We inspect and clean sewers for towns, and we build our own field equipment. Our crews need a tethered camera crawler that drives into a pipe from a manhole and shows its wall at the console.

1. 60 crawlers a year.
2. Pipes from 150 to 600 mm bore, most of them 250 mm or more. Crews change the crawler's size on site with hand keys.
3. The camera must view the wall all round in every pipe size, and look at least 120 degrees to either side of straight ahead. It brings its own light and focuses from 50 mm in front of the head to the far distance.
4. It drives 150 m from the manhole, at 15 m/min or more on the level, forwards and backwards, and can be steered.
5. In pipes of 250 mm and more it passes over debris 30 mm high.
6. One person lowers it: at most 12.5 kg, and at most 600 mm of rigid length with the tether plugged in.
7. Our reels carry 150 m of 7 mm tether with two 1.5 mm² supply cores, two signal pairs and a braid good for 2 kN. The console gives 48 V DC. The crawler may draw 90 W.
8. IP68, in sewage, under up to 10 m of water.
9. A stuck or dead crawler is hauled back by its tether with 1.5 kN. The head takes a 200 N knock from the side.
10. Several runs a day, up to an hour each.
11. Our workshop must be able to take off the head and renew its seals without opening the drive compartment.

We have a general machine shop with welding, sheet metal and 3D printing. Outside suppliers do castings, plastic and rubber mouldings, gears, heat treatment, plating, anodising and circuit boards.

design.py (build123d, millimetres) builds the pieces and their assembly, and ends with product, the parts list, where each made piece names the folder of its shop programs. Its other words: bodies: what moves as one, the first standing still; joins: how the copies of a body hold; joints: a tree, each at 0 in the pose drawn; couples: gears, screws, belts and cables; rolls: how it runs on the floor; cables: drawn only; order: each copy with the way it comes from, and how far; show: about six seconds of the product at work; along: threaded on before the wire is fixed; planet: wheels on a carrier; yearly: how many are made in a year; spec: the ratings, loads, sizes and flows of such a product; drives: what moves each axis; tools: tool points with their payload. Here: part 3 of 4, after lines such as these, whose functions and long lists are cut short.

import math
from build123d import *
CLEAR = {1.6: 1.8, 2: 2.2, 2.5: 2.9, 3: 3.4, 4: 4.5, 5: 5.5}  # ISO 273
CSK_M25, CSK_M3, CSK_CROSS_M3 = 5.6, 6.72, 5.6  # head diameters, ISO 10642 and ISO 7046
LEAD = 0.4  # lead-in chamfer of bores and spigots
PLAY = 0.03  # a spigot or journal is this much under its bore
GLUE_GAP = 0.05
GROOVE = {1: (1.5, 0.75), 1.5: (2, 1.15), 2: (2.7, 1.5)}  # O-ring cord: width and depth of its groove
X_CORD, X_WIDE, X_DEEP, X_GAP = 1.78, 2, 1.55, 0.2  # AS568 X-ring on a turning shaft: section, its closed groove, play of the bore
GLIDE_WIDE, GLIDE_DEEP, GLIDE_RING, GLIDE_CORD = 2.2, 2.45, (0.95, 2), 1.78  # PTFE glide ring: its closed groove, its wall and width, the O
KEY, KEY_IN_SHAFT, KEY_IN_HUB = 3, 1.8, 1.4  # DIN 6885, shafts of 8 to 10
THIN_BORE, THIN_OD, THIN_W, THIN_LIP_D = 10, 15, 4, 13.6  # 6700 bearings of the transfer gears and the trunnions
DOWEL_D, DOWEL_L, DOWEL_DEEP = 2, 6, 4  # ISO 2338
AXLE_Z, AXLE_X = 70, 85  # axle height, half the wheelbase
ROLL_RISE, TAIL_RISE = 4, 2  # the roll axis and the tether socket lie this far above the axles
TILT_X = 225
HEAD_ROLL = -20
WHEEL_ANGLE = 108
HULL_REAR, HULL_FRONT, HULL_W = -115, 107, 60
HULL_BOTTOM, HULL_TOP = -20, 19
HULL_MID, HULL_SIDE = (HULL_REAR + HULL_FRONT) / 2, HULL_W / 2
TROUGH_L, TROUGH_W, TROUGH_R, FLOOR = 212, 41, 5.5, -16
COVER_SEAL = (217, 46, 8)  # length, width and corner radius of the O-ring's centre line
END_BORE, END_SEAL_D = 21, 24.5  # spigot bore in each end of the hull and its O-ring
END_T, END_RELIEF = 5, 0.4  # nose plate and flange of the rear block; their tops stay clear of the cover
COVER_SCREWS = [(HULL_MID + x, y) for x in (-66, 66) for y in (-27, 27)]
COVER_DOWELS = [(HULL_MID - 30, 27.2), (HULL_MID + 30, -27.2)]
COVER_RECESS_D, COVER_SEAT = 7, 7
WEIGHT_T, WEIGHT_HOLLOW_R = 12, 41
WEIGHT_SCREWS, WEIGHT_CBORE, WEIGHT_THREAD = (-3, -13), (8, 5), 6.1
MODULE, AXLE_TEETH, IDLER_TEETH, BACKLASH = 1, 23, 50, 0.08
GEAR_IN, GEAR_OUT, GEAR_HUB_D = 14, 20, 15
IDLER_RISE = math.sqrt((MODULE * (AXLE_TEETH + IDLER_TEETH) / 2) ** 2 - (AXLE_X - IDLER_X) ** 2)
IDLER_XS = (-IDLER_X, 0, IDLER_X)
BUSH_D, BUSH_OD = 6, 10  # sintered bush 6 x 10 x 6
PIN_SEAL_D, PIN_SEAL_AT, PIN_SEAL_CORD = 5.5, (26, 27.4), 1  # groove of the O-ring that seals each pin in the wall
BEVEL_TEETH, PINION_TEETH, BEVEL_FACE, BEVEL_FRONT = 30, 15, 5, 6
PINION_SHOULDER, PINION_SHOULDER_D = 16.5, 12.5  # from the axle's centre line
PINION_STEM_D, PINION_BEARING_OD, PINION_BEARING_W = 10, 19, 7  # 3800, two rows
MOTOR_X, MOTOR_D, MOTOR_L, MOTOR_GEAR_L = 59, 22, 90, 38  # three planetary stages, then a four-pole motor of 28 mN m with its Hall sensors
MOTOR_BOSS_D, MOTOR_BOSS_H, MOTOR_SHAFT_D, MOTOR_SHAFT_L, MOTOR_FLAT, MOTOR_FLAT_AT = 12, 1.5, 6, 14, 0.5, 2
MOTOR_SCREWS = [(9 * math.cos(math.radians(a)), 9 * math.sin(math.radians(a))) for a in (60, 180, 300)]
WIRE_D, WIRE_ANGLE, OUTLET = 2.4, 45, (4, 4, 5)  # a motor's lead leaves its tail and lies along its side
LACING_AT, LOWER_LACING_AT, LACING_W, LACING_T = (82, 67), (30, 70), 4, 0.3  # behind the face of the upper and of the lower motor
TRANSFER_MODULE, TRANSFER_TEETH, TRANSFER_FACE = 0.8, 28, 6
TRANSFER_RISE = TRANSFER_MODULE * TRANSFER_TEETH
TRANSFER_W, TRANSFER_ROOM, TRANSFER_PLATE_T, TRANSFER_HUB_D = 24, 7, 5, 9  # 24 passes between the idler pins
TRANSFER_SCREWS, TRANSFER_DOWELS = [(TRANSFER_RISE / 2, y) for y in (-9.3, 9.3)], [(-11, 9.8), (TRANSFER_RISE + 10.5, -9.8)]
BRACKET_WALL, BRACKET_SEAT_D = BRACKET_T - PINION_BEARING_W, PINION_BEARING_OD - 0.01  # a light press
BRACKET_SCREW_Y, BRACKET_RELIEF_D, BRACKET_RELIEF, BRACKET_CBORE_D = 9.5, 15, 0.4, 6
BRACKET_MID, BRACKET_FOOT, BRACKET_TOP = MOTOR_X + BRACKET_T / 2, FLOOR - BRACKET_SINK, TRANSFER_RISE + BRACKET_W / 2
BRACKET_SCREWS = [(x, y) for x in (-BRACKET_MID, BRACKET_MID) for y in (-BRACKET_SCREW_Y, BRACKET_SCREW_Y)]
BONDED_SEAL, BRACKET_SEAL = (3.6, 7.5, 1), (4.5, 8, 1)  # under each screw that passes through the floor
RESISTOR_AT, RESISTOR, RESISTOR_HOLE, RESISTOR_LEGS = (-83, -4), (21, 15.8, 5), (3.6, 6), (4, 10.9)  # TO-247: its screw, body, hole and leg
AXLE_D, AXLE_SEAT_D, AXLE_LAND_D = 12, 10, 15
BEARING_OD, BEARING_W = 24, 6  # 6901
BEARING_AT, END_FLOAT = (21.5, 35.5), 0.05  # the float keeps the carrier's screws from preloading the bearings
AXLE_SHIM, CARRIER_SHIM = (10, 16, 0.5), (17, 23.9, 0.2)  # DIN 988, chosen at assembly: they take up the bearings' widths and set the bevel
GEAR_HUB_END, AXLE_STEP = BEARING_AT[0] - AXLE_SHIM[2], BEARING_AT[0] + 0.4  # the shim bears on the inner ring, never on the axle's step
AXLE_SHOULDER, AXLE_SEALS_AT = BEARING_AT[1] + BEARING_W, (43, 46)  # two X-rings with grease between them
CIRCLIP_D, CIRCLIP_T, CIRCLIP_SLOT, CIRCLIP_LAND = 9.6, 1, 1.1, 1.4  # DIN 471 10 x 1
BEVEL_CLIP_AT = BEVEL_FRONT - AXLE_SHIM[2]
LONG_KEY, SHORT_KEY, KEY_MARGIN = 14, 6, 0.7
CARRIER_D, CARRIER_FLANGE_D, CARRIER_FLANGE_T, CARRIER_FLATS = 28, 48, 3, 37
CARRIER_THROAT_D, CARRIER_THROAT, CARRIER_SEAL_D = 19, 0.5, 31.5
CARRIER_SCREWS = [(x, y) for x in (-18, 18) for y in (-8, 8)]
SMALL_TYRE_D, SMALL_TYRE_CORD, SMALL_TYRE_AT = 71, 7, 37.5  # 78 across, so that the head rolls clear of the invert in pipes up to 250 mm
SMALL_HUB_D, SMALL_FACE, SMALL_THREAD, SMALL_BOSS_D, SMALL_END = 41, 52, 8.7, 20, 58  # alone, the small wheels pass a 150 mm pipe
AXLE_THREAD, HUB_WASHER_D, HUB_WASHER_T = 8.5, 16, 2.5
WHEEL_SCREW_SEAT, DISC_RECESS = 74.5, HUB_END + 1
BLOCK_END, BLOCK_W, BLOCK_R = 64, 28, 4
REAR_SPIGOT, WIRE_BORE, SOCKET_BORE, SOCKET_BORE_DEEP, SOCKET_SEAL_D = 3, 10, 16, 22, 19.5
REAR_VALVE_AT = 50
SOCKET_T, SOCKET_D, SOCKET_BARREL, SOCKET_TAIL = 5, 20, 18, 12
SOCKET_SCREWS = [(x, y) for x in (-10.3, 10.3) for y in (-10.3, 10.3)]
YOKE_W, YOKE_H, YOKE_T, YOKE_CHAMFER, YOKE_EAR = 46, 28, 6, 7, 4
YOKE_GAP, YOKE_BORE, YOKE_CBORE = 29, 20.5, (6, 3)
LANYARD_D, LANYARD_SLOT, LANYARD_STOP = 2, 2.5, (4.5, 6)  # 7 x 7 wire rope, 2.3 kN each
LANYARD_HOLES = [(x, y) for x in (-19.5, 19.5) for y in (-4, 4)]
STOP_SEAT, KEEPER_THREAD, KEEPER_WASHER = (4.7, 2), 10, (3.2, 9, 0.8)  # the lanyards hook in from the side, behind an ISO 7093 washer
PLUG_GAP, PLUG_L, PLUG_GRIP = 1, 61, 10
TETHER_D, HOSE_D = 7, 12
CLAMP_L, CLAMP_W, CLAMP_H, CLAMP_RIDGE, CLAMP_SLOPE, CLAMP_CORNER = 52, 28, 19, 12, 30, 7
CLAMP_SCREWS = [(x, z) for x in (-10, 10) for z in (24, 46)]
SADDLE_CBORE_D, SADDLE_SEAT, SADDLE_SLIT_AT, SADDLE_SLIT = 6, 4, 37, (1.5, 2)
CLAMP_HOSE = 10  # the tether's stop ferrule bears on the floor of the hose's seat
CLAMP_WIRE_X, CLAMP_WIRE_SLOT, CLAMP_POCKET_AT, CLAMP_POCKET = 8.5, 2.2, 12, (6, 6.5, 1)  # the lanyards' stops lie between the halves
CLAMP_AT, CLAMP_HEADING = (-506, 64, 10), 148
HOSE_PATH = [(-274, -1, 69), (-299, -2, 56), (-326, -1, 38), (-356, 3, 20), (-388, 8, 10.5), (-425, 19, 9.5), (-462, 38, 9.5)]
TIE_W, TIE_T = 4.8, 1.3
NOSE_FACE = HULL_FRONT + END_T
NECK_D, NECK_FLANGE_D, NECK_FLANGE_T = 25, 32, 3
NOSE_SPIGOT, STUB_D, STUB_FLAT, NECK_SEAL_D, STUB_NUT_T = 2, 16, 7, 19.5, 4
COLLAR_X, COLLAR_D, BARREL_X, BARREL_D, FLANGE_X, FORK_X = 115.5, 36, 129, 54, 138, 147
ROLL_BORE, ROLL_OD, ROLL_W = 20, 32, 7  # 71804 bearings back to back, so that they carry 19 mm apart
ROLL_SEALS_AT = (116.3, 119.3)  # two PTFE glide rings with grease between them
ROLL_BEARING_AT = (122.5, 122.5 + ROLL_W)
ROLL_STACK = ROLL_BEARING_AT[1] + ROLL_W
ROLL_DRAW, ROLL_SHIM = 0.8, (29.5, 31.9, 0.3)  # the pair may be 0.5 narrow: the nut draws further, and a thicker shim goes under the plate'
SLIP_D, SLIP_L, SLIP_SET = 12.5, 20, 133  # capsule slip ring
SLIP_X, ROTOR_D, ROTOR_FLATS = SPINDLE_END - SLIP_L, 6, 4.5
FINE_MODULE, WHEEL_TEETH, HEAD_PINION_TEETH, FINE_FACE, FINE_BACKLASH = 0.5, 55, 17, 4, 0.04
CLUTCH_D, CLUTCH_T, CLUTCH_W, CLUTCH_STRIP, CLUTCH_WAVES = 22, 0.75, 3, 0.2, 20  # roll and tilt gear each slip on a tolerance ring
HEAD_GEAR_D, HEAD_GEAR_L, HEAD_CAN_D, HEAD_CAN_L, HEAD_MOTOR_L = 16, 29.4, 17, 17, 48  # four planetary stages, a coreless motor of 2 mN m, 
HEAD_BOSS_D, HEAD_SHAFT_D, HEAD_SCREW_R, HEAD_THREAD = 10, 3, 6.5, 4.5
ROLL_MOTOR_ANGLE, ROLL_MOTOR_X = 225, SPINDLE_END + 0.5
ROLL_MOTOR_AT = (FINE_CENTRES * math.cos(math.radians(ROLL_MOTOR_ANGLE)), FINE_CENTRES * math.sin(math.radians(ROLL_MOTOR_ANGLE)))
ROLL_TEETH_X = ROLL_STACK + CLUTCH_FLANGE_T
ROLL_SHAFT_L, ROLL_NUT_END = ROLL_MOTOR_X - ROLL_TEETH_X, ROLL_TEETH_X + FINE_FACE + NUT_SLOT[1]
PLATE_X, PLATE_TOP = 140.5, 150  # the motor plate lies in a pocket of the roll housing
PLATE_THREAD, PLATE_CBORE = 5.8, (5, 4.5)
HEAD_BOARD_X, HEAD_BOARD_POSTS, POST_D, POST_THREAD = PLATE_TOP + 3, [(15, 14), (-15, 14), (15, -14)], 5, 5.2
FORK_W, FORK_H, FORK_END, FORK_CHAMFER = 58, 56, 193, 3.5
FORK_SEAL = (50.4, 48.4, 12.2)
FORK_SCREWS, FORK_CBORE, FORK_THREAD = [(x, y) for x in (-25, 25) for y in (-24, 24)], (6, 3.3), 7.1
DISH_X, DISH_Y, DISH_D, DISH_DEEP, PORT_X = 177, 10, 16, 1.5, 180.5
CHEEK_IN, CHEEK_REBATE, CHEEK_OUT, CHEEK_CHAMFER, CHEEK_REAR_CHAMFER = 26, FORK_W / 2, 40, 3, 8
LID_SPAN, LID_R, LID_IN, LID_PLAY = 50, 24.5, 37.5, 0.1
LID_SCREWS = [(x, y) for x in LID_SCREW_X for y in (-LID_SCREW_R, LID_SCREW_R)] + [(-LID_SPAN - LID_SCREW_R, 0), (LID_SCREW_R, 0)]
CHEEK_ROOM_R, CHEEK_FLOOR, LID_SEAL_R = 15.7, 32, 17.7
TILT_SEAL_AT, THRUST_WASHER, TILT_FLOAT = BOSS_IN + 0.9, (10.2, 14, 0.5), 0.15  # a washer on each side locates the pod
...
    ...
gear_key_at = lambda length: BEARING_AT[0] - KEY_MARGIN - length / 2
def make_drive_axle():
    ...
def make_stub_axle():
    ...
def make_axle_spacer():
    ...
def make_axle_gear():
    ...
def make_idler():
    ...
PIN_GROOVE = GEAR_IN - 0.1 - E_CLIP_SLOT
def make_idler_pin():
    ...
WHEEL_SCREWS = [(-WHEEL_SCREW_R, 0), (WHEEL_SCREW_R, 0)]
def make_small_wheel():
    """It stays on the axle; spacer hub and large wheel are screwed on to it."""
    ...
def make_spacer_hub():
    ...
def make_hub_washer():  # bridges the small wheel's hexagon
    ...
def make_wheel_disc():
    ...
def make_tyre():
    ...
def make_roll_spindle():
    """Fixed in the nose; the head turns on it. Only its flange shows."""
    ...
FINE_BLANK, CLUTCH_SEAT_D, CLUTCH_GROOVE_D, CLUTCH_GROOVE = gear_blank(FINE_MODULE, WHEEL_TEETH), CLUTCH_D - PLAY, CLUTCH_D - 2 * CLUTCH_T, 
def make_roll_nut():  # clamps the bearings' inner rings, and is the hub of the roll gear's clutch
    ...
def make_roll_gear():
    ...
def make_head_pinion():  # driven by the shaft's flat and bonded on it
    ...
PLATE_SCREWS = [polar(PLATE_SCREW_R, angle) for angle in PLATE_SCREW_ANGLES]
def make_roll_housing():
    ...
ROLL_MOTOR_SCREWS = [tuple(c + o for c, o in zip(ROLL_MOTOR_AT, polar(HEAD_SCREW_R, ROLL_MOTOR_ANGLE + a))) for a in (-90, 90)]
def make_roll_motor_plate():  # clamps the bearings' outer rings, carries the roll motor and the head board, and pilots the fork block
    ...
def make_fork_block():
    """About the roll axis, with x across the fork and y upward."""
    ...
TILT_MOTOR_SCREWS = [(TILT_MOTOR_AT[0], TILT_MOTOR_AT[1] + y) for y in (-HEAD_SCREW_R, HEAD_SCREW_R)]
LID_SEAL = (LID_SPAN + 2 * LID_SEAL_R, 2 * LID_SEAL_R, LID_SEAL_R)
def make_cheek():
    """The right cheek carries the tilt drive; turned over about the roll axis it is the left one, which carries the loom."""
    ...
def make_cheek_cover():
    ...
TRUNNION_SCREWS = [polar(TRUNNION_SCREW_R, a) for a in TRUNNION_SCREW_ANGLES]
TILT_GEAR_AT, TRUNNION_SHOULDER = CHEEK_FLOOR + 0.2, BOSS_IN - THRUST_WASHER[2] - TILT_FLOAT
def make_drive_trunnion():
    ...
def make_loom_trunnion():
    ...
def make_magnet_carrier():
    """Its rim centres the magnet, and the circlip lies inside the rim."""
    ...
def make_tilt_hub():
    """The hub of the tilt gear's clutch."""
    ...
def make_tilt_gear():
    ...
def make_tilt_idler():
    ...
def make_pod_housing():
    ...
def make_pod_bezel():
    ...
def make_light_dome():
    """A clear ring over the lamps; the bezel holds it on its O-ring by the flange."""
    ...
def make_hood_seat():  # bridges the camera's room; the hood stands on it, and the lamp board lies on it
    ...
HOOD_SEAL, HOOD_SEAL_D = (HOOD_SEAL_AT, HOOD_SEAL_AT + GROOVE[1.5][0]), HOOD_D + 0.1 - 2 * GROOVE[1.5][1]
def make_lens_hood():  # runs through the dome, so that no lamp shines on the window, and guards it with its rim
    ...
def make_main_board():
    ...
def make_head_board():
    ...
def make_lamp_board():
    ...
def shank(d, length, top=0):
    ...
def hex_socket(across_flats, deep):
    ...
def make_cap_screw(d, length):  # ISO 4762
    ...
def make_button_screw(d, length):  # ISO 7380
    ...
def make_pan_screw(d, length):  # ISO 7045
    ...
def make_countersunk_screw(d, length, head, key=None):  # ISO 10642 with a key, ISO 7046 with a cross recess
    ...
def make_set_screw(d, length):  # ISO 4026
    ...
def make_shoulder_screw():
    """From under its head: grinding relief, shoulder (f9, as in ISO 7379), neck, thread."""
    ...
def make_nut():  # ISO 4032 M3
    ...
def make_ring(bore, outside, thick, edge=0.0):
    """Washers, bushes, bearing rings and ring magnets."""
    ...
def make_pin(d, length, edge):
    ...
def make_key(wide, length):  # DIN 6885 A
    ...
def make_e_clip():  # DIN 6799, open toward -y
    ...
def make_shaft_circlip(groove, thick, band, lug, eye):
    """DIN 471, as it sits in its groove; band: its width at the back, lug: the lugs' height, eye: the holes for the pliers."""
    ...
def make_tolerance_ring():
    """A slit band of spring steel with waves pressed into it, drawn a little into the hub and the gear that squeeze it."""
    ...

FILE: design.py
def make_ring_nut(bore, outside, thick, slot=(2, 1.2)):
    """Ring nuts and retaining rings; slot: width and depth of the spanner's slots."""
    with BuildPart() as nut:
        revolve(half_section(sleeve(bore, outside, 0, thick)), Axis.Z)
        with Locations((0, 0, thick)):
            with PolarLocations((bore + outside) / 4, 4):
                Box(outside - bore, slot[0], 2 * slot[1], mode=Mode.SUBTRACT)
    return nut.part


def make_o_ring(d, cord):
    """d: diameter of its centre line."""
    with BuildPart() as ring:
        Torus(d / 2, cord / 2)
    return ring.part


def make_laid_o_ring(loop, cord):
    """An O-ring as it lies in a groove that isn't round."""
    path = loop_outline(*loop).wire()
    with BuildPart() as ring:
        with BuildSketch(Plane(path @ 0, z_dir=path % 0)):
            Circle(cord / 2)
        sweep(path=path)
    return ring.part


def make_x_ring(shaft):
    """Four lips, two on the shaft and two on the groove's floor; it seals both ways."""
    lip = X_CORD / 5
    with BuildPart() as ring:
        with BuildSketch(Plane.XZ):
            with Locations((shaft / 2 + X_DEEP / 2, X_WIDE / 2)):
                RectangleRounded(X_CORD, X_CORD, lip)
                with PolarLocations(X_CORD / 2 + lip, 4):
                    Circle(1.6 * lip, mode=Mode.SUBTRACT)
        revolve(axis=Axis.Z)
    return ring.part


def make_loom_liner():
    with BuildPart() as liner:
        with BuildSketch():
            Circle(LINER_D / 2)
            Circle(LINER_BORE / 2, mode=Mode.SUBTRACT)
            Rectangle(LOOM_BORE, LINER_SLIT, align=(Align.MIN, Align.CENTER), mode=Mode.SUBTRACT)
        extrude(amount=LINER_L)
    return liner.part


def make_bevel_wheel():
    rim = bevel_rim(BEVEL_TEETH, PINION_TEETH)
    with BuildPart() as wheel:
        revolve(half_section([(AXLE_SEAT_D, BEVEL_FRONT), (rim[0][0], BEVEL_FRONT), *rim[1:], (rim[3][0], 10), (18, 10), (18, GEAR_IN), (AXLE_SEAT_D, GEAR_IN, 0.3)]), Axis.Z)
        with PolarLocations(0, BEVEL_TEETH, 180 / BEVEL_TEETH):
            add(bevel_tooth_space(BEVEL_TEETH, PINION_TEETH), mode=Mode.SUBTRACT)
        extrude(keyway(AXLE_SEAT_D, KEY, KEY_IN_HUB), amount=GEAR_IN, mode=Mode.SUBTRACT)
    return wheel.part


def make_bevel_pinion():
    """The apex of its cone is the origin. Its own bearing carries it; the motor's shaft only turns it, by the flat."""
    rim, back, stem = bevel_rim(PINION_TEETH, BEVEL_TEETH), PINION_SHOULDER + PINION_BEARING_W, PINION_STEM_D + 0.01  # a light press
    with BuildPart() as pinion:
        revolve(half_section([
            (0, rim[0][1]), *rim[:3], (PINION_SHOULDER_D, rim[3][1]), (PINION_SHOULDER_D, PINION_SHOULDER), (stem, PINION_SHOULDER), (stem, back, LEAD), (0, back),
        ]), Axis.Z)
        with PolarLocations(0, PINION_TEETH, -90):
            add(bevel_tooth_space(PINION_TEETH, BEVEL_TEETH), mode=Mode.SUBTRACT)
        extrude(shaft_hole(MOTOR_SHAFT_D), amount=back, mode=Mode.SUBTRACT)
        with Locations((0, 0, back)):
            add(seat(MOTOR_SHAFT_D + PLAY, 2 * LEAD), mode=Mode.SUBTRACT)
    return pinion.part


WIRE_AT = polar((MOTOR_D + WIRE_D) / 2 + 0.1, WIRE_ANGLE)  # in a motor's frame: up, and to its own side


def make_drive_motor():
    with BuildPart() as motor:
        revolve(half_section([
            (0, -5), (MOTOR_SHAFT_D + 0.1, -5), (MOTOR_SHAFT_D + 0.1, MOTOR_BOSS_H), (MOTOR_BOSS_D - PLAY, MOTOR_BOSS_H, 0.3), (MOTOR_BOSS_D - PLAY, 0), (MOTOR_D, 0, 0.4),
            (MOTOR_D, 0.4 - MOTOR_GEAR_L), (MOTOR_D - 0.8, -MOTOR_GEAR_L), (MOTOR_D, -0.4 - MOTOR_GEAR_L), (MOTOR_D, -MOTOR_L, 0.5), (0, -MOTOR_L),
        ]), Axis.Z)
        with Locations(Location((*WIRE_AT, 0.5 - MOTOR_L), (0, 0, WIRE_ANGLE)) * Pos(-0.5, 0)):
            Box(*OUTLET, align=(Align.CENTER, Align.CENTER, Align.MIN))  # outlet of the lead
        with Locations(*level(MOTOR_SCREWS, 0)):
            add(plain(2.5, 6), mode=Mode.SUBTRACT)
    return motor.part


def make_lacing(sides=(1, -1)):
    """Tied round a motor and the leads on its shoulders, which it keeps from the idlers."""
    with BuildPart() as lacing:
        with BuildSketch():
            for wall, mode in ((LACING_T, Mode.ADD), (0, Mode.SUBTRACT)):
                Circle(MOTOR_D / 2 + wall, mode=mode)
                with Locations(*[(WIRE_AT[0], side * WIRE_AT[1]) for side in sides]):
                    Circle(WIRE_D / 2 + 0.2 + wall, mode=mode)
        extrude(amount=LACING_W / 2, both=True)
    return lacing.part


def make_brake_resistor():
    """It lies flat, with its screw hole on the origin and its legs toward -x."""
    with BuildPart() as resistor:
        with Locations((RESISTOR_HOLE[1], 0)):
            Box(*RESISTOR, align=(Align.MAX, Align.CENTER, Align.MIN))
        with Locations(*[(RESISTOR_HOLE[1] - RESISTOR[0], side * RESISTOR_LEGS[1] / 2, RESISTOR[2] / 2) for side in (1, -1)]):
            Box(RESISTOR_LEGS[0], 1.5, 0.8, align=(Align.MAX, Align.CENTER, Align.CENTER))
        with Locations((0, 0, RESISTOR[2])):
            add(plain(RESISTOR_HOLE[0], RESISTOR[2]), mode=Mode.SUBTRACT)
    return resistor.part


def make_head_motor():
    can_end = -HEAD_GEAR_L - HEAD_CAN_L
    with BuildPart() as motor:
        revolve(half_section([
            (0, -3), (HEAD_SHAFT_D + 0.1, -3), (HEAD_SHAFT_D + 0.1, 1), (HEAD_BOSS_D - PLAY, 1, 0.2), (HEAD_BOSS_D - PLAY, 0), (HEAD_GEAR_D, 0, 0.2), (HEAD_GEAR_D, -HEAD_GEAR_L),
            (HEAD_CAN_D, -HEAD_GEAR_L, 0.2), (HEAD_CAN_D, can_end, 0.2), (HEAD_GEAR_D, can_end), (HEAD_GEAR_D, -HEAD_MOTOR_L, 0.3), (0, -HEAD_MOTOR_L),
        ]), Axis.Z)
        with Locations(*level([(0, -HEAD_SCREW_R), (0, HEAD_SCREW_R)], 0)):
            add(plain(1.6, HEAD_THREAD), mode=Mode.SUBTRACT)
    return motor.part


def make_motor_shaft(d, length, inside, flat_at):
    with BuildPart() as shaft:
        revolve(half_section([(0, -inside), (d, -inside), (d, length, 0.3), (0, length)]), Axis.Z)
        with Locations((d / 2 - MOTOR_FLAT, 0, flat_at)):
            Box(d, d, length, align=(Align.MIN, Align.CENTER, Align.MIN), mode=Mode.SUBTRACT)
    return shaft.part


def make_slip_ring_body():
    with BuildPart() as body:
        revolve(half_section([(0, 0), (SLIP_D - 0.05, 0, 0.3), (SLIP_D - 0.05, SLIP_L), (ROTOR_D + 0.1, SLIP_L), (ROTOR_D + 0.1, 3), (0, 3)]), Axis.Z)
    return body.part


def make_slip_ring_rotor():
    with BuildPart() as rotor:
        revolve(half_section([(0, 3), (ROTOR_D, 3), (ROTOR_D, PLATE_TOP - SLIP_X, 0.3), (0, PLATE_TOP - SLIP_X)]), Axis.Z)
        with Locations(*[(0, side * (ROTOR_FLATS / 2 + 1), SLIP_L + 0.5) for side in (-1, 1)]):
            Box(ROTOR_D, 2, SLIP_L, align=(Align.CENTER, Align.CENTER, Align.MIN), mode=Mode.SUBTRACT)
    return rotor.part


def make_port_fitting(head):
    """M5 fill valve or plug; its O-ring lies under the head."""
    with BuildPart() as fitting:
        revolve(half_section([(0, DISH_DEEP), (head, DISH_DEEP, 0.4), (head, 0), *shank(5, 5)]), Axis.Z)
        with Locations((0, 0, DISH_DEEP)):
            add(hex_socket(2.5, 1.5), mode=Mode.SUBTRACT)
    return fitting.part


def make_angle_sensor():
    with BuildPart() as sensor:
        Box(7, 9, 2.5, align=(Align.CENTER, Align.CENTER, Align.MIN))
    return sensor.part


def make_camera():
    with BuildPart() as camera:
        with BuildSketch(Plane.XY.offset(CAMERA_SEAT)):
            RectangleRounded(CAMERA_W, CAMERA_W, 2)
            with Locations(*CAMERA_SCREWS):
                Circle(CLEAR[2.5] / 2, mode=Mode.SUBTRACT)
        extrude(amount=BOARD_T)
        with BuildSketch(Plane.XY.offset(CAMERA_SEAT + BOARD_T)):
            RectangleRounded(CAMERA_HOLDER, CAMERA_HOLDER, 3)
            with Locations((CAMERA_HOLDER / 2 + 1.5, 0)):
                Rectangle(3, 7)  # keyed socket for supply, video and focus
        extrude(amount=9)
        add(turned([(0, 0), (12, 0), (12, LENS_END - 5), (LENS_D, LENS_END - 5), (LENS_D, LENS_END, 0.5), (9, LENS_END), (7, LENS_END - 1), (0, LENS_END - 0.5)]))
        add(turned(sleeve(10, LENS_D, *FOCUS_CELL)))  # the liquid lens, which focuses without a moving part
    return camera.part


def make_socket():
    with BuildPart() as socket:
        with BuildSketch():
            RectangleRounded(BLOCK_W + 0.6, BLOCK_W + 0.6, BLOCK_R)
            with Locations(*SOCKET_SCREWS):
                Circle(CLEAR[3] / 2, mode=Mode.SUBTRACT)
        extrude(amount=SOCKET_T)
        top = SOCKET_T + SOCKET_BARREL
        add(turned([(0, -SOCKET_TAIL), (SOCKET_BORE - 0.1, -SOCKET_TAIL, 0.5), (SOCKET_BORE - 0.1, 1), (SOCKET_D, 1), (SOCKET_D, top, 0.6), (16, top), (16, top - 8), (0, top - 8)]))
    return socket.part


def make_plug():
    """From its mouth: coupling nut, back shell, cable clamp."""
    mated = SOCKET_BARREL - YOKE_T - PLUG_GAP
    with BuildPart() as plug:
        revolve(half_section([
            (SOCKET_D, 0), (26, 0, 0.8), (26, 15, 1), (23, 15), (23, 33, 0.5), (20, 33), (20, 35), (24, 35, 0.8), (24, 42, 1), (19, 50), (17, 50), (17, PLUG_L, 0.5),
            (HOSE_D, PLUG_L), (HOSE_D, PLUG_L - PLUG_GRIP), (0, PLUG_L - PLUG_GRIP), (0, mated - 8), (15.8, mated - 8), (15.8, mated), (SOCKET_D, mated),
        ]), Axis.Z)
        with Locations((0, 0, 7.5)):
            with PolarLocations(13.4, 18):
                Cylinder(1, 11, mode=Mode.SUBTRACT)  # finger flutes
        with BuildSketch(Plane.XY.offset(PLUG_L - 8)):  # ears of the cable clamp
            RectangleRounded(9, 23, 1.5)
            Circle(HOSE_D / 2 + 1, mode=Mode.SUBTRACT)
        extrude(amount=7)
        with Locations(*[Location((0, y, PLUG_L - 4.5), (0, 90, 0)) for y in (-9.3, 9.3)]):
            Cylinder(2, 13)  # its two screws
    return plug.part


# ---------------------------------------------------------------- frames
CHASSIS = Location((0, 0, AXLE_Z))
SIDES = [CHASSIS, CHASSIS * Rot(0, 0, 180)]  # the right half of the drive is the left half turned round
outward = lambda x, z: Plane((x, 0, z), x_dir=(1, 0, 0), z_dir=(0, 1, 0)).location
ROLL_AXIS = Location((0, 0, AXLE_Z + ROLL_RISE))
NOSE = ROLL_AXIS * Plane.YZ.location
TAIL = CHASSIS * Plane((HULL_REAR, 0, TAIL_RISE), x_dir=(0, -1, 0), z_dir=(-1, 0, 0)).location
HEAD = ROLL_AXIS * Rot(HEAD_ROLL, 0, 0)
FORK = HEAD * Plane.YZ.location
CHEEKS = [HEAD * Rot(a, 0, 0) * outward(TILT_X, 0) for a in (180, 0)]  # right, left
POD = FORK * Pos(0, 0, TILT_X) * Rot(0, 0, 180)
YOKE = TAIL * Pos(0, 0, BLOCK_END + SOCKET_T)
PLUG = YOKE * Pos(0, 0, YOKE_T + PLUG_GAP)
KEEPER = YOKE * Plane((YOKE_W / 2, 0, YOKE_T / 2), z_dir=(1, 0, 0)).location
CLAMP = Plane(CLAMP_AT, x_dir=(*polar(1, CLAMP_HEADING + 90), 0), z_dir=(*polar(1, CLAMP_HEADING), 0)).location
spot = lambda frame, *p: (frame * Pos(*p)).position
way = lambda frame, *v: spot(frame, *v) - frame.position
HOSE = Edge.make_spline([spot(PLUG, 0, 0, PLUG_L), *HOSE_PATH, CLAMP.position], [way(PLUG, 0, 0, 1), way(CLAMP, 0, 0, 1)])


def make_tether_end():
    """The last third of a metre of the tether, in its guard hose."""
    with BuildPart() as tether:
        with BuildSketch(Plane(HOSE @ 0, z_dir=HOSE % 0)):
            Circle(HOSE_D / 2)
        sweep(path=HOSE)
        with Locations(PLUG * Pos(0, 0, PLUG_L)):
            add(plain(HOSE_D, PLUG_GRIP))
        with Locations(CLAMP):
            add(turned([(0, 0), (HOSE_D, 0), (HOSE_D, CLAMP_HOSE), (TETHER_D, CLAMP_HOSE), (TETHER_D, CLAMP_L + 4), (0, CLAMP_L + 4)]))
    return tether.part


TIE_WIRES = [polar((HOSE_D + LANYARD_D) / 2 + 0.1, a) for a in (75, 105)]


def make_cable_tie():
    """Drawn round the hose and both lanyards."""
    with BuildPart() as tie:
        with BuildSketch():
            Circle(HOSE_D / 2 + TIE_T)
            with Locations(*TIE_WIRES):
                Circle(LANYARD_D / 2 + 0.3 + TIE_T)
                Circle(LANYARD_D / 2 + 0.3, mode=Mode.SUBTRACT)
            Circle(HOSE_D / 2, mode=Mode.SUBTRACT)
        extrude(amount=TIE_W / 2, both=True)
        with Locations((-HOSE_D / 2 - 3.4, 0, 0)):
            Box(5.6, 6, 7.9)
    return tie.part


def make_lanyard_sleeve():
    with BuildPart() as ferrule:
        with BuildSketch():
            SlotOverall(8, 4.5)
            with Locations(*[(x, 0) for x, _ in TIE_WIRES]):
                Circle(LANYARD_D / 2 + 0.1, mode=Mode.SUBTRACT)
        extrude(amount=4.5, both=True)
    return ferrule.part


def on_hose(t, turn):
    """A frame on the hose, with y upward before it is turned."""
    return Plane(HOSE @ t, x_dir=Vector(0, 0, 1).cross(HOSE % t), z_dir=HOSE % t).location * Rot(0, 0, turn)


LANYARD_TURN = -105  # near the plug the lanyards lie low on the right of the hose
TIES = [on_hose(0.27, LANYARD_TURN), on_hose(0.7, 0)]
SLEEVE = on_hose(0.2, LANYARD_TURN) * Pos(0, HOSE_D / 2 + 2.5, 0)

# ---------------------------------------------------------------- places
TRAIN = [(-AXLE_X, 0), *[(x, -IDLER_RISE) for x in IDLER_XS], (AXLE_X, 0)]
TRAIN_TEETH = [AXLE_TEETH, IDLER_TEETH, IDLER_TEETH, IDLER_TEETH, AXLE_TEETH]
TRAIN_ANGLES = [WHEEL_ANGLE]
for n in range(4):
    TRAIN_ANGLES.append(meshed(TRAIN_ANGLES[n], TRAIN_TEETH[n], TRAIN_TEETH[n + 1], TRAIN[n], TRAIN[n + 1]))
STUB_ANGLE = WHEEL_ANGLE + math.remainder(TRAIN_ANGLES[4] - WHEEL_ANGLE, 360 / AXLE_TEETH)
CORNERS = [side * outward(x, 0) for x in (-AXLE_X, AXLE_X) for side in SIDES]  # left rear, right front (both driven), left front, right rear
AXLES = [corner * Rot(0, 0, a) for corner, a in zip(CORNERS, (WHEEL_ANGLE, WHEEL_ANGLE, STUB_ANGLE, STUB_ANGLE))]
PINS = [side * outward(x, IDLER_RISE) for side in SIDES for x in IDLER_XS]
IDLERS = [pin * Rot(0, 0, a) for pin, a in zip(PINS, 2 * TRAIN_ANGLES[1:4])]
BRACKETS = [side * Plane((-MOTOR_X, 0, 0), x_dir=(0, 0, 1), z_dir=(-1, 0, 0)).location for side in SIDES]
PINIONS = [bracket * Location((0, 0, AXLE_X - MOTOR_X), (180, 0, 0)) for bracket in BRACKETS]
TRANSFER = BRACKETS[1]
UPPER = TRANSFER * Pos(TRANSFER_RISE, 0, 0) * Rot(0, 0, meshed(0, TRANSFER_TEETH, TRANSFER_TEETH, *TRANSFER_SHAFTS))
MOTORS = [BRACKETS[0], TRANSFER * Pos(TRANSFER_RISE, 0, UPPER_FACE)]
MOTOR_SHAFTS = [BRACKETS[0], UPPER * Pos(0, 0, UPPER_FACE)]
TRANSFER_BEARINGS = [TRANSFER * Pos(0, 0, -TRANSFER_ROOM - THIN_W), UPPER]
RESISTOR_PLACE = CHASSIS * Pos(*RESISTOR_AT, FLOOR)
WEIGHTS = [side * Plane((0, HULL_SIDE, 0), x_dir=(-1, 0, 0), z_dir=(0, 1, 0)).location for side in SIDES]
NOSE_PLATE = NOSE * Pos(0, 0, HULL_FRONT)
ROLL_MOTOR = FORK * Pos(*ROLL_MOTOR_AT, ROLL_MOTOR_X) * Rot(0, 0, ROLL_MOTOR_ANGLE) * Rot(180, 0, 0)
TILT_MOTOR = CHEEKS[0] * Pos(*TILT_MOTOR_AT, CHEEK_IN)
TILT_IDLER_ANGLE = meshed(0, WHEEL_TEETH, WHEEL_TEETH, (0, 0), (TILT_IDLER_X, 0))
HEAD_SHAFTS = [
    ROLL_MOTOR * Rot(0, 0, ROLL_MOTOR_ANGLE - meshed(-HEAD_ROLL, WHEEL_TEETH, HEAD_PINION_TEETH, (0, 0), ROLL_MOTOR_AT)),
    TILT_MOTOR * Rot(0, 0, meshed(TILT_IDLER_ANGLE, WHEEL_TEETH, HEAD_PINION_TEETH, (TILT_IDLER_X, 0), TILT_MOTOR_AT)),
]
HEAD_MOTORS = [ROLL_MOTOR, TILT_MOTOR]
CLUTCHES = [NOSE * Pos(0, 0, ROLL_TEETH_X), CHEEKS[0] * Location((0, 0, TILT_TEETH[1]), (180, 0, 0))]  # on the hubs' flanges
SENSOR = CHEEKS[1] * Pos(-14.8, 0, CHEEK_FLOOR)
PORTS = [FORK * Plane((x, FORK_H / 2 - DISH_DEEP, PORT_X), z_dir=(0, 1, 0)).location for x in (DISH_Y, -DISH_Y)]
REAR_PORT = TAIL * Plane((-BLOCK_W / 2, 0, REAR_VALVE_AT), z_dir=(-1, 0, 0)).location
MAIN_BOARD_PLACE = CHASSIS * Pos(0, 0, BRACKET_TOP)
up = lambda frames, z: [frame * Pos(0, 0, z) for frame in frames]
down = lambda frames, z: [frame * Location((0, 0, z), (180, 0, 0)) for frame in frames]
each = lambda frames, places: [frame * place for frame in frames for place in places]
radial = lambda frames, r, z: [frame * Plane((r, 0, z), z_dir=(1, 0, 0)).location for frame in frames]
copies = lambda piece, places: [place * piece for place in places]
sunk = lambda cord: GROOVE[cord][1] - cord / 2  # how far an O-ring's middle lies under the face


if __name__ == "__main__":
    assembly = Compound(children=[
        CHASSIS * make_hull(),  # Hull-1
        CHASSIS * Pos(0, 0, HULL_TOP) * make_cover(),  # Cover-1
        CHASSIS * Pos(HULL_MID, 0, HULL_TOP - sunk(2)) * make_laid_o_ring(COVER_SEAL, 2),  # Cover O-ring-1
        *copies(make_button_screw(3, 12), each([CHASSIS], level(COVER_SCREWS, HULL_TOP + COVER_SEAT))),  # Cover screw
        *copies(make_pin(DOWEL_D, DOWEL_L, 0.2), [*each([CHASSIS], level(COVER_DOWELS, HULL_TOP - DOWEL_DEEP)), *each([TRANSFER], level(TRANSFER_DOWELS, DOWEL_DEEP - TRANSFER_ROOM, -1))]),  # Dowel
        *copies(make_side_weight(), WEIGHTS),  # Side weight
        *copies(make_cap_screw(4, 12), each(WEIGHTS, level([(0, z) for z in WEIGHT_SCREWS], WEIGHT_T - WEIGHT_CBORE[1]))),  # Screw M4x12
        NOSE_PLATE * make_nose_plate(),  # Nose plate-1
        TAIL * make_rear_block(),  # Rear block-1
        *copies(make_o_ring(END_SEAL_D, 1.5), up([NOSE_PLATE, TAIL], sunk(1.5))),  # End O-ring
        *copies(make_button_screw(3, 10), [*each([NOSE_PLATE], level(NOSE_HOLES, END_T)), *each([TAIL], level(TAIL_HOLES, END_T)), *up([KEEPER], KEEPER_WASHER[2])]),  # Button screw
        *copies(make_shoulder_screw(), each([CHASSIS], level(BRACKET_SCREWS, HULL_BOTTOM - BRACKET_SEAL[2], -1))),  # Bracket screw
        *copies(make_ring(*BRACKET_SEAL), each([CHASSIS], level(BRACKET_SCREWS, HULL_BOTTOM, -1))),  # Bracket seal
        RESISTOR_PLACE * make_brake_resistor(),  # Brake resistor-1
        CHASSIS * level([RESISTOR_AT], HULL_BOTTOM, -1)[0] * make_ring(*BONDED_SEAL),  # Sealing washer-1
        CHASSIS * level([RESISTOR_AT], HULL_BOTTOM - BONDED_SEAL[2], -1)[0] * make_button_screw(3, 16),  # Resistor screw-1
        RESISTOR_PLACE * Pos(0, 0, RESISTOR[2]) * make_nut(),  # Resistor nut-1
        *copies(make_o_ring(SOCKET_SEAL_D, 1.5), [TAIL * Pos(0, 0, BLOCK_END - sunk(1.5)), NOSE * Pos(0, 0, NOSE_FACE - sunk(1.5))]),  # Small O-ring
        TAIL * Pos(0, 0, BLOCK_END) * make_socket(),  # Socket-1
        YOKE * make_tow_yoke(),  # Tow yoke-1
        *copies(make_cap_screw(3, 16), each([YOKE], level(SOCKET_SCREWS, YOKE_T - YOKE_CBORE[1]))),  # Socket screw
        *copies(make_port_fitting(7), [REAR_PORT, PORTS[0]]),  # Fill valve
        PORTS[1] * make_port_fitting(8.5),  # Purge plug-1
        PLUG * make_plug(),  # Plug-1
        Pos(0, 0, 0) * make_tether_end(),  # Tether end-1
        CLAMP * Rot(0, 0, 180) * make_tether_clamp(),  # Tether clamp-1
        CLAMP * make_clamp_saddle(),  # Clamp saddle-1
        *copies(make_cap_screw(3, 10), each([CLAMP], facing([(x, SADDLE_SEAT, z) for x, z in CLAMP_SCREWS], (0, 1, 0)))),  # Saddle screw
        KEEPER * make_ring(*KEEPER_WASHER),  # Keeper washer-1
        *copies(make_ring(LANYARD_D + 0.1, *LANYARD_STOP, 0.2), [*each([YOKE], level(LANYARD_HOLES[2:], STOP_SEAT[1] - YOKE_EAR, -1)), *each([CLAMP], level([(x, 0) for x, _ in CLAMP_POCKETS], CLAMP_POCKET_AT))]),  # Lanyard stop
        SLEEVE * make_lanyard_sleeve(),  # Lanyard sleeve-1
        *copies(make_cable_tie(), [TIES[0] * Rot(0, 180, 0), TIES[1]]),  # Cable tie
        BRACKETS[0] * make_motor_bracket(),  # Motor bracket-1
        *copies(make_drive_motor(), MOTORS),  # Drive motor
        *copies(make_motor_shaft(MOTOR_SHAFT_D, MOTOR_SHAFT_L, 5, MOTOR_FLAT_AT), MOTOR_SHAFTS),  # Drive motor shaft
        *copies(make_countersunk_screw(2.5, 6, CSK_M25, 1.5), each(BRACKETS[:1], level(MOTOR_SCREWS, BRACKET_WALL - BRACKET_RELIEF))),  # Drive motor screw
        *copies(make_countersunk_screw(2.5, 10, CSK_M25, 1.5), each([TRANSFER], level(UPPER_SCREWS, -TRANSFER_ROOM))),  # Upper motor screw
        *copies(make_lacing(), [MOTORS[1] * Pos(0, 0, -s) for s in LACING_AT]),  # Lacing
        *copies(make_lacing((1,)), [MOTORS[0] * Pos(0, 0, -s) for s in LOWER_LACING_AT]),  # Lower lacing
        TRANSFER * make_transfer_bracket(),  # Transfer bracket-1
        TRANSFER * make_transfer_plate(),  # Transfer plate-1
        TRANSFER * make_transfer_gear(),  # Transfer gear-1
        UPPER * make_transfer_pinion(),  # Transfer pinion-1
        *copies(make_ring(12.6, THIN_OD, THIN_W, 0.15), TRANSFER_BEARINGS),  # Transfer bearing outer
        *copies(make_ring(THIN_BORE, 12.2, THIN_W), TRANSFER_BEARINGS),  # Transfer bearing inner
        *copies(make_ring(14.8, PINION_BEARING_OD, PINION_BEARING_W, 0.3), up(BRACKETS, BRACKET_WALL)),  # Pinion bearing outer
        *copies(make_ring(PINION_STEM_D, 14.2, PINION_BEARING_W), up(BRACKETS, BRACKET_WALL)),  # Pinion bearing inner
        *copies(make_bevel_pinion(), PINIONS),  # Bevel pinion
        *copies(make_bevel_wheel(), AXLES[:2]),  # Bevel wheel
        *copies(make_idler_pin(), PINS),  # Idler pin
        *copies(make_o_ring(PIN_SEAL_D + PIN_SEAL_CORD, PIN_SEAL_CORD), up(PINS, sum(PIN_SEAL_AT) / 2)),  # Pin O-ring
        *copies(make_idler(), IDLERS),  # Idler
        *copies(make_ring(BUSH_D, BUSH_OD, GEAR_OUT - GEAR_IN, 0.3), up(IDLERS, GEAR_IN)),  # Idler bush
        *copies(make_e_clip(), up(PINS, PIN_GROOVE + 0.025)),  # E-clip
        *copies(make_axle_carrier(), CORNERS),  # Axle carrier
        *copies(make_o_ring(CARRIER_SEAL_D, 1.5), up(CORNERS, HULL_SIDE - sunk(1.5))),  # Carrier O-ring
        *copies(make_countersunk_screw(3, 8, CSK_M3, 2), [*each(CORNERS, level(CARRIER_SCREWS, HULL_SIDE + CARRIER_FLANGE_T)), *each(CHEEKS, level(CHEEK_SCREWS, CHEEK_FLOOR))]),  # Countersunk screw
        *copies(make_ring(16.4, BEARING_OD, BEARING_W, 0.3), each(CORNERS, [Pos(0, 0, z) for z in BEARING_AT])),  # Axle bearing outer
        *copies(make_ring(AXLE_D, 15.8, BEARING_W), each(CORNERS, [Pos(0, 0, z) for z in BEARING_AT])),  # Axle bearing inner
        *copies(make_axle_spacer(), AXLES),  # Axle spacer
        *copies(make_x_ring(AXLE_LAND_D), each(CORNERS, [Pos(0, 0, z) for z in AXLE_SEALS_AT])),  # Axle seal
        *copies(make_drive_axle(), AXLES[:2]),  # Drive axle

        *copies(make_stub_axle(), AXLES[2:]),  # Stub axle
        *copies(make_key(KEY, LONG_KEY), each(AXLES[:2], [key_plane(AXLE_SEAT_D, KEY_IN_SHAFT, gear_key_at(LONG_KEY)).location])),  # Long key
        *copies(make_key(KEY, SHORT_KEY), each(AXLES[2:], [key_plane(AXLE_SEAT_D, KEY_IN_SHAFT, gear_key_at(SHORT_KEY)).location])),  # Short key
        *copies(make_axle_gear(), AXLES),  # Axle gear
        *copies(make_shaft_circlip(CIRCLIP_D, CIRCLIP_T, 1.8, 3.3, 1.5), [*up(AXLES[:2], BEVEL_CLIP_AT - CIRCLIP_T), *up(AXLES[2:], GEAR_IN - CIRCLIP_T), *up(CHEEKS[1:], MAGNET_AT)]),  # Axle circlip
        *copies(make_ring(*AXLE_SHIM), [*up(AXLES, GEAR_HUB_END), *up(AXLES[:2], BEVEL_CLIP_AT)]),  # Axle shim
        *copies(make_ring(*CARRIER_SHIM), up(CORNERS, CARRIER_SHOULDER - CARRIER_SHIM[2])),  # Carrier shim
        *copies(make_spacer_hub(), AXLES),  # Spacer hub
        *copies(make_hub_washer(), AXLES),  # Hub washer
        *copies(make_small_wheel(), AXLES),  # Small wheel
        *copies(make_o_ring(SMALL_TYRE_D, SMALL_TYRE_CORD), up(AXLES, SMALL_TYRE_AT)),  # Small tyre
        *copies(make_button_screw(5, 10), up(AXLES, SMALL_END + HUB_WASHER_T)),  # Axle screw
        *copies(make_wheel_disc(), AXLES),  # Wheel disc
        *copies(make_tyre(), AXLES),  # Tyre
        *copies(make_cap_screw(5, 30), each(AXLES, level(WHEEL_SCREWS, WHEEL_SCREW_SEAT))),  # Wheel screw
        MAIN_BOARD_PLACE * make_main_board(),  # Main board-1
        *copies(make_pan_screw(2.5, 6), [*each([MAIN_BOARD_PLACE], level(BRACKET_SCREWS, BOARD_T)), *each([POD], level(CAMERA_SCREWS, CAMERA_SEAT + BOARD_T))]),  # Board screw
        NOSE * make_roll_spindle(),  # Roll spindle-1
        down([NOSE], HULL_FRONT - NOSE_SPIGOT)[0] * make_ring_nut(STUB_D, 20, STUB_NUT_T),  # Spindle nut-1
        NOSE * Pos(0, 0, SLIP_X) * make_slip_ring_body(),  # Slip ring-1
        FORK * Pos(0, 0, SLIP_X) * make_slip_ring_rotor(),  # Slip ring rotor-1
        radial([NOSE], (SLIP_D - 0.05) / 2 + 3, SLIP_SET)[0] * make_set_screw(3, 3),  # Set screw M3-1
        *copies(make_ring(24.4, ROLL_OD, ROLL_W, 0.3), each([FORK], [Pos(0, 0, x) for x in ROLL_BEARING_AT])),  # Roll bearing outer
        *copies(make_ring(ROLL_BORE, 23.8, ROLL_W), each([NOSE], [Pos(0, 0, x) for x in ROLL_BEARING_AT])),  # Roll bearing inner
        FORK * Pos(0, 0, ROLL_STACK) * make_ring(*ROLL_SHIM),  # Roll shim-1
        *copies(make_ring(NECK_D, NECK_D + 2 * GLIDE_RING[0], GLIDE_RING[1], 0.15), [FORK * Pos(0, 0, x + (GLIDE_WIDE - GLIDE_RING[1]) / 2) for x in ROLL_SEALS_AT]),  # Roll seal
        *copies(make_o_ring(NECK_D + GLIDE_RING[0] + GLIDE_DEEP, GLIDE_CORD), [FORK * Pos(0, 0, x + GLIDE_WIDE / 2) for x in ROLL_SEALS_AT]),  # Roll seal O-ring
        NOSE * make_roll_nut(),  # Roll nut-1
        *copies(make_tolerance_ring(), up(CLUTCHES, (CLUTCH_GROOVE - CLUTCH_W) / 2)),  # Tolerance ring
        CLUTCHES[0] * make_roll_gear(),  # Roll gear-1
        FORK * make_roll_housing(),  # Roll housing-1
        FORK * make_roll_motor_plate(),  # Roll motor plate-1
        *copies(make_cap_screw(2.5, 10), [*each([FORK], level(PLATE_SCREWS, PLATE_TOP - PLATE_CBORE[1])), *each([TRANSFER], level(TRANSFER_SCREWS, UPPER_FACE, -1))]),  # Plate screw
        *copies(make_head_motor(), HEAD_MOTORS),  # Head motor
        HEAD_SHAFTS[0] * make_motor_shaft(HEAD_SHAFT_D, ROLL_SHAFT_L, 3, ROLL_SHAFT_L - FINE_FACE),  # Head motor shaft-1
        HEAD_SHAFTS[1] * make_motor_shaft(HEAD_SHAFT_D, TILT_SHAFT_L, 3, TILT_SHAFT_L - FINE_FACE),  # Long motor shaft-1
        *copies(make_head_pinion(), [shaft * Pos(0, 0, end - FINE_FACE) for shaft, end in zip(HEAD_SHAFTS, (ROLL_SHAFT_L, TILT_SHAFT_L))]),  # Head pinion
        *copies(make_cap_screw(1.6, 5), each([FORK], level(ROLL_MOTOR_SCREWS, PLATE_X, -1))),  # Roll motor screw
        *copies(make_cap_screw(1.6, 10), each(CHEEKS[:1], level(TILT_MOTOR_SCREWS, CHEEK_FLOOR))),  # Tilt motor screw
        FORK * Pos(0, 0, HEAD_BOARD_X) * make_head_board(),  # Head board-1
        *copies(make_pan_screw(2, 6), [*each([FORK], level(HEAD_BOARD_POSTS, HEAD_BOARD_X + BOARD_T)), *each(CHEEKS, level(TRUNNION_SCREWS, TRUNNION_IN + TRUNNION_FLANGE_T))]),  # Pan screw M2
        FORK * make_fork_block(),  # Fork block-1
        FORK * Pos(0, 0, FORK_X + sunk(1.5)) * make_laid_o_ring(FORK_SEAL, 1.5),  # Fork O-ring-1
        *copies(make_cap_screw(3, 12), each([FORK], level(FORK_SCREWS, FLANGE_X + FORK_CBORE[1], -1))),  # Fork screw
        *copies(make_cheek(), CHEEKS),  # Cheek
        *copies(make_laid_o_ring(CHEEK_SEAL, 1.5), each(CHEEKS, [Pos(CHEEK_SEAL_X, 0, CHEEK_REBATE - sunk(1.5))])),  # Cheek O-ring
        *copies(make_cheek_cover(), CHEEKS),  # Cheek cover
        *copies(make_laid_o_ring(LID_SEAL, 1.5), each(CHEEKS, [Pos(-LID_SPAN / 2, 0, LID_IN - sunk(1.5))])),  # Cheek cover O-ring
        *copies(make_countersunk_screw(3, 8, CSK_CROSS_M3), each(CHEEKS, level(LID_SCREWS, CHEEK_OUT))),  # Cheek cover screw
        *copies(make_ring(12.6, THIN_OD, THIN_W, 0.15), up(CHEEKS, TILT_BEARING_AT)),  # Tilt bearing outer
        *copies(make_ring(THIN_BORE, 12.2, THIN_W), up(CHEEKS, TILT_BEARING_AT)),  # Tilt bearing inner
        *copies(make_x_ring(THIN_BORE), up(CHEEKS, TILT_SEAL_AT)),  # Tilt seal
        *copies(make_ring(*THRUST_WASHER), up(CHEEKS, TRUNNION_SHOULDER)),  # Thrust washer
        CHEEKS[0] * make_drive_trunnion(),  # Drive trunnion-1
        CHEEKS[1] * make_loom_trunnion(),  # Loom trunnion-1
        CHEEKS[1] * Pos(0, 0, TRUNNION_IN - sunk(1.5)) * make_o_ring(LOOM_SEAL_D, 1.5),  # Trunnion O-ring-1
        CHEEKS[0] * Pos(-STOP_R, 0, CHEEK_IN + STOP_DEEP - STOP_L) * make_pin(STOP_D, STOP_L, 0.3),  # Stop pin-1
        CHEEKS[0] * make_tilt_hub(),  # Tilt hub-1
        CLUTCHES[1] * make_tilt_gear(),  # Tilt gear-1
        CHEEKS[0] * Pos(0, 0, SQUARE_END) * make_shaft_circlip(SMALL_CLIP_D, SMALL_CLIP_T, 1.3, 2.7, 1.2),  # Hub circlip-1
        CHEEKS[0] * Pos(TILT_IDLER_X, 0, 0) * Rot(0, 0, TILT_IDLER_ANGLE) * make_tilt_idler(),  # Tilt idler-1
        CHEEKS[0] * Pos(TILT_IDLER_X, 0, CHEEK_FLOOR - TILT_PIN_DEEP) * make_pin(TILT_PIN_D, TILT_PIN_L, 0.4),  # Tilt idler pin-1
        CHEEKS[1] * make_magnet_carrier(),  # Magnet carrier-1
        CHEEKS[1] * Pos(0, 0, MAGNET_AT) * make_ring(*MAGNET),  # Tilt magnet-1
        SENSOR * make_angle_sensor(),  # Angle sensor-1
        CHEEKS[1] * Pos(0, 0, TRUNNION_IN + TRUNNION_FLANGE_T) * make_loom_liner(),  # Loom liner-1
        CHEEKS[1] * Pos(*TILT_MOTOR_AT, CHEEK_IN) * make_ring(LOOM_BUSH_BORE, HEAD_BOSS_D - GLUE_GAP, CHEEK_FLOOR - CHEEK_IN, 0.3),  # Loom bush-1
        POD * make_pod_housing(),  # Pod housing-1
        POD * make_camera(),  # Camera-1
        POD * make_hood_seat(),  # Hood seat-1
        POD * Pos(0, 0, POD_FACE) * make_lamp_board(),  # Lamp board-1
        *copies(make_pan_screw(2, 10), each([POD], level(LAMP_SCREWS, POD_FACE + BOARD_T))),  # Lamp screw
        POD * make_lens_hood(),  # Lens hood-1
        POD * Pos(0, 0, POD_FACE - sunk(1.5)) * make_o_ring(DOME_SEAL_D, 1.5),  # Dome O-ring-1
        POD * make_light_dome(),  # Light dome-1
        POD * Pos(0, 0, sum(HOOD_SEAL) / 2) * make_o_ring(HOOD_SEAL_D + 1.5, 1.5),  # Hood O-ring-1
        POD * Pos(0, 0, WINDOW_AT - sunk(1)) * make_o_ring(WINDOW_SEAL_D, 1),  # Window O-ring-1
        POD * Pos(0, 0, WINDOW_AT) * make_pin(WINDOW_D, WINDOW_T, 0.2),  # Window-1
        POD * Pos(0, 0, WINDOW_AT + WINDOW_T) * make_ring_nut(WINDOW_RING_BORE, WINDOW_RING_M, WINDOW_RING_T, (1, 0.6)),  # Window ring-1
        POD * make_pod_bezel(),  # Pod bezel-1
        *copies(make_pan_screw(2.5, 10), each([POD], level(BEZEL_SCREWS, POD_FACE + BEZEL_T))),  # Bezel screw
    ])

# ---------------------------------------------------------------- product
xyz = lambda v: [round(c, 4) for c in v]
some = lambda name, *numbers: [f"{name}-{n}" for n in numbers]
run = lambda name, first, last: some(name, *range(first, last + 1))
FORWARD, LEFT, UP, Z = (1, 0, 0), (0, 1, 0), (0, 0, 1), Location()


def made(name, material, finish, **more):
    return {name: {"folder": name.lower().replace(" ", "_"), "material": material, "finish": finish, **more}}


def unit(name, material, finish, grams, **more):
    return {"bought": name, "material": material, "finish": finish, "grams": grams, **more}


def thread(male, d, pitch, z0, z1, at=(0, 0)):
    return {"male": male, "d": d, "pitch": pitch, "from": [*at, z0], "to": [*at, z1]}


def put(names, frame=None, toward=UP, travel=30, **more):
    """The copies come from the side "toward" of the frame."""
    step = {"put": [names] if isinstance(names, str) else names, **more}
    return {**step, "from": xyz(way(frame, *toward)), "travel": travel} if frame else step


def led_in(names, frame, *moves):
    return put(names, path=[xyz(way(frame, *move)) for move in moves])


def group(name, *steps):
    return {"group": name, "steps": list(steps)}


def hinge(name, on, frame, axis, **more):
    return {"name": name, "type": "hinge", "on": on, "moves": name, "at": xyz(frame.position), "axis": xyz(axis), **more}


def mesh(follows, drive, ratio, *between):
    return {"follows": follows, "drive": drive, "ratio": ratio, "between": list(between)}


def cable(d, finish, *stations):
    """Each station: body, frame, point, direction."""
    return {"d": d, "finish": finish, "through": [[body, xyz(spot(frame, *p)), xyz(way(frame, *v).normalized())] for body, frame, p, v in stations]}


def coil(body, frame, centre, radii, angles, heights):
    """Stations of a flat loop or spiral, a quarter turn apart; radii, angles and heights run from the first value to the second."""
    steps, hand = round(abs(angles[1] - angles[0]) / 90), math.copysign(90, angles[1] - angles[0])
    rows = [[a + (b - a) * k / steps for a, b in (radii, angles, heights)] for k in range(steps + 1)]
    return [(body, frame * Pos(*centre, z), (*polar(r, a), 0), (*polar(1, a + hand), 0)) for r, a, z in rows]


BRASS, ALUMINIUM, GEAR_STEEL, TYRE_RUBBER = "brass C360", "aluminium 6061-T6", "case-hardening steel 16MnCr5", "rubber NBR"
STAINLESS, WET_STEEL, AXLE_STEEL = "stainless steel 303", "stainless steel 316", "stainless steel 420"  # inside the seals, in sewage, hardened under the seals
YOKE_STEEL = "stainless steel 1.4462"  # duplex, for the one-sided haul
DRIVE_MOTOR = "brushless planetary gear motor 22 x 90 mm, 24 V 20 W, 48:1, 129 rpm, 1.0 N m, Hall sensors"
HEAD_MOTOR = "DC planetary gear motor 17 x 48 mm, 12 V 3 W, 246:1, 30 rpm, 0.3 N m, encoder, shaft length to order"
SLIP_RING = "capsule slip ring 12.5 mm, 12 ways, 2 A"
TETHER = "PUR tether, 7 mm, 150 m, 2 x 1.5 mm2 and two pairs, 2 kN, with stop ferrule on its aramid braid, guard hose and potted 7-pin plug M20 x 1, 5 A, IP68"
THIN_BEARING = "ball bearing 6700, 10 x 15 x 4"
PINION_BEARING = "two-row angular contact ball bearing 3800, 10 x 19 x 7"
ROLL_BEARING = "angular contact ball bearing 71804 AC, 20 x 32 x 7, of a matched pair"
WHEELS = ["left rear wheel", "right front wheel", "left front wheel", "right rear wheel"]
HANDS = ["left", "right"]
BEVEL_BODIES, HEAD_MOTOR_SHAFTS = ["left motor", "right pinion"], ["Head motor shaft-1", "Long motor shaft-1"]
DOWN, BACK = (0, 0, -1), (-1, 0, 0)
BOARD_TOP = BRACKET_TOP + BOARD_T
HEAD_PLUG_TOP = HEAD_BOARD_X + BOARD_T + PLUG_H
SLACK_AT, SPIRAL_Z = (4, 5), LID_IN - 1  # the fork's leads lie in a loop each, so that they can be plugged with the fork 50 mm off
LOW_Z, WIRE_Y, HIGH_Z, MAIN_PLUG_Z = *WIRE_AT, TRANSFER_RISE + WIRE_AT[0], BOARD_TOP + FLAT_PLUG_RISE
OUTLET_AT, WIRE_TURN = (*WIRE_AT, 0.5 - MOTOR_L + OUTLET[2]), MOTOR_X + UPPER_FACE - MOTOR_L + 1
LOOM_HOLE = CHEEKS[1] * Pos(*TILT_MOTOR_AT, 0)


def wheel_body(n):
    gears = [f"Drive axle-{n}", f"Bevel wheel-{n}", f"Long key-{n}", f"Axle shim-{n + 4}"] if n < 3 else [f"Stub axle-{n - 2}", f"Short key-{n - 2}"]
    singles = ["Axle spacer", "Axle shim", "Axle gear", "Axle circlip", "Small wheel", "Small tyre", "Hub washer", "Axle screw", "Spacer hub", "Wheel disc", "Tyre"]
    return [*gears, *[f"{name}-{n}" for name in singles], *run("Axle bearing inner", 2 * n - 1, 2 * n), *run("Wheel screw", 2 * n - 1, 2 * n)]


def bearing(kind, n):
    return [f"{kind} bearing outer-{n}", f"{kind} bearing inner-{n}"]


def cartridge_steps(n):
    frame = AXLES[n - 1]
    shaft, key = (f"Drive axle-{n}", f"Long key-{n}") if n < 3 else (f"Stub axle-{n - 2}", f"Short key-{n - 2}")
    return [
        group(
            f"cartridge {n}", put(f"Axle carrier-{n}"), put(f"Axle seal-{2 * n - 1}", frame, DOWN), put(f"Axle seal-{2 * n}", frame),
            put(f"Carrier shim-{n}", frame, DOWN), put(bearing("Axle", 2 * n), frame, DOWN), put(shaft, frame, UP, 55), put(f"Axle spacer-{n}", frame, DOWN, 40),
            put(bearing("Axle", 2 * n - 1), frame, DOWN), put(f"Axle shim-{n}", frame, DOWN), put(key, frame, FORWARD, 15),
        ),
        put(f"Carrier O-ring-{n}", frame), put(f"@cartridge {n}", frame, UP, 45), put(run("Countersunk screw", 4 * n - 3, 4 * n), frame),
    ]


def from_centre_lane(names, frame, travel):
    """Down into the middle of the trough, then outward on to its shaft."""
    return put(names, path=[xyz(way(frame, 0, 0, -travel)), [0, 0, 70]])


def pin_steps(n):
    return [group(f"pin {n}", put(f"Idler pin-{n}"), put(f"Pin O-ring-{n}", PINS[n - 1], DOWN, 18)), put(f"@pin {n}", PINS[n - 1])]


def idler_steps(n):
    return [
        group(f"idler {n}", put(f"Idler-{n}"), put(f"Idler bush-{n}", PINS[n - 1], UP, 10)),
        from_centre_lane(f"@idler {n}", PINS[n - 1], 9), put(f"E-clip-{n}", CHASSIS, UP, 20),
    ]


def motor_steps(n, bracket, before, after):
    """The drive is lowered short of its place and slid into mesh; the fitted screws then set it."""
    frame = BRACKETS[n - 1]
    pinion = group(f"pinion {n}", put(f"Bevel pinion-{n}"), put(bearing("Pinion", n), frame, DOWN, 15))
    return [
        group(f"drive {n}", put(bracket), *before, pinion, put(f"@pinion {n}", frame), *after),
        led_in(f"@drive {n}", frame, (0, 0, -5.5), (70, 0, 0)),
        put(run("Bracket seal", 2 * n - 1, 2 * n), CHASSIS, DOWN, 10), put(run("Bracket screw", 2 * n - 1, 2 * n), CHASSIS, DOWN, 20),
    ]


def wheel_steps(n):
    frame = AXLES[n - 1]
    return [
        group(f"small wheel {n}", put(f"Small wheel-{n}"), put(f"Small tyre-{n}", frame)),
        put(f"@small wheel {n}", frame, UP, 45), put(f"Hub washer-{n}", frame), put(f"Axle screw-{n}", frame), put(f"Spacer hub-{n}", frame),
        group(f"wheel {n}", put(f"Wheel disc-{n}"), put(f"Tyre-{n}", in_place="poured")),  # pressed and cured on the disc
        put(f"@wheel {n}", frame), put(run("Wheel screw", 2 * n - 1, 2 * n), frame),
    ]


def head_motor_group(name, n):
    return group(name, put([f"Head motor-{n}", HEAD_MOTOR_SHAFTS[n - 1]]), put(f"Head pinion-{n}", HEAD_SHAFTS[n - 1], UP, 15))


def clutch_group(name, n, hub, gear):
    return group(name, put(hub), put(f"Tolerance ring-{n}", CLUTCHES[n - 1], UP, 10), put(gear, CLUTCHES[n - 1], UP, 10))


def cheek_steps(n):
    return [put(f"Cheek-{n}"), put(f"Tilt seal-{n}", CHEEKS[n - 1], UP, 20), put(bearing("Tilt", n), CHEEKS[n - 1], UP, 15)]


def lid_steps(n):
    frame = CHEEKS[n - 1]
    return [put(f"Cheek cover O-ring-{n}", frame), put(f"Cheek cover-{n}", frame), put(run("Cheek cover screw", 6 * n - 5, 6 * n), frame)]


DRIVE_STEPS = [
    led_in("Brake resistor-1", CHASSIS, (28, 0, 0), (0, 0, 70)),  # it slides in under the rear axles, on heat paste
    put("Sealing washer-1", CHASSIS, DOWN, 10), put("Resistor screw-1", CHASSIS, DOWN, 25), put("Resistor nut-1", CHASSIS, UP, 50),
    *motor_steps(1, "Motor bracket-1", [put(["Drive motor-1", "Drive motor shaft-1"], MOTORS[0], DOWN), put(run("Drive motor screw", 1, 3), MOTORS[0])], [
        put(some("Lower lacing", 1, 2), in_place="tied"),
    ]),
    *motor_steps(2, "Transfer bracket-1", [put(bearing("Transfer", 2), TRANSFER, DOWN, 20), put(some("Dowel", 3, 4), TRANSFER, DOWN, 15)], [
        put("Transfer gear-1", TRANSFER, DOWN), put("Transfer pinion-1", TRANSFER, DOWN),
        group(
            "upper motor", put("Transfer plate-1"), put(bearing("Transfer", 1), TRANSFER, UP, 15),
            put(["Drive motor-2", "Drive motor shaft-2"], TRANSFER, DOWN), put(run("Upper motor screw", 1, 3), TRANSFER),
        ),
        put("@upper motor", TRANSFER, DOWN), put(some("Plate screw", 5, 6), TRANSFER, DOWN, 100),
    ]),
    put(some("Lacing", 1, 2), in_place="tied"),
]
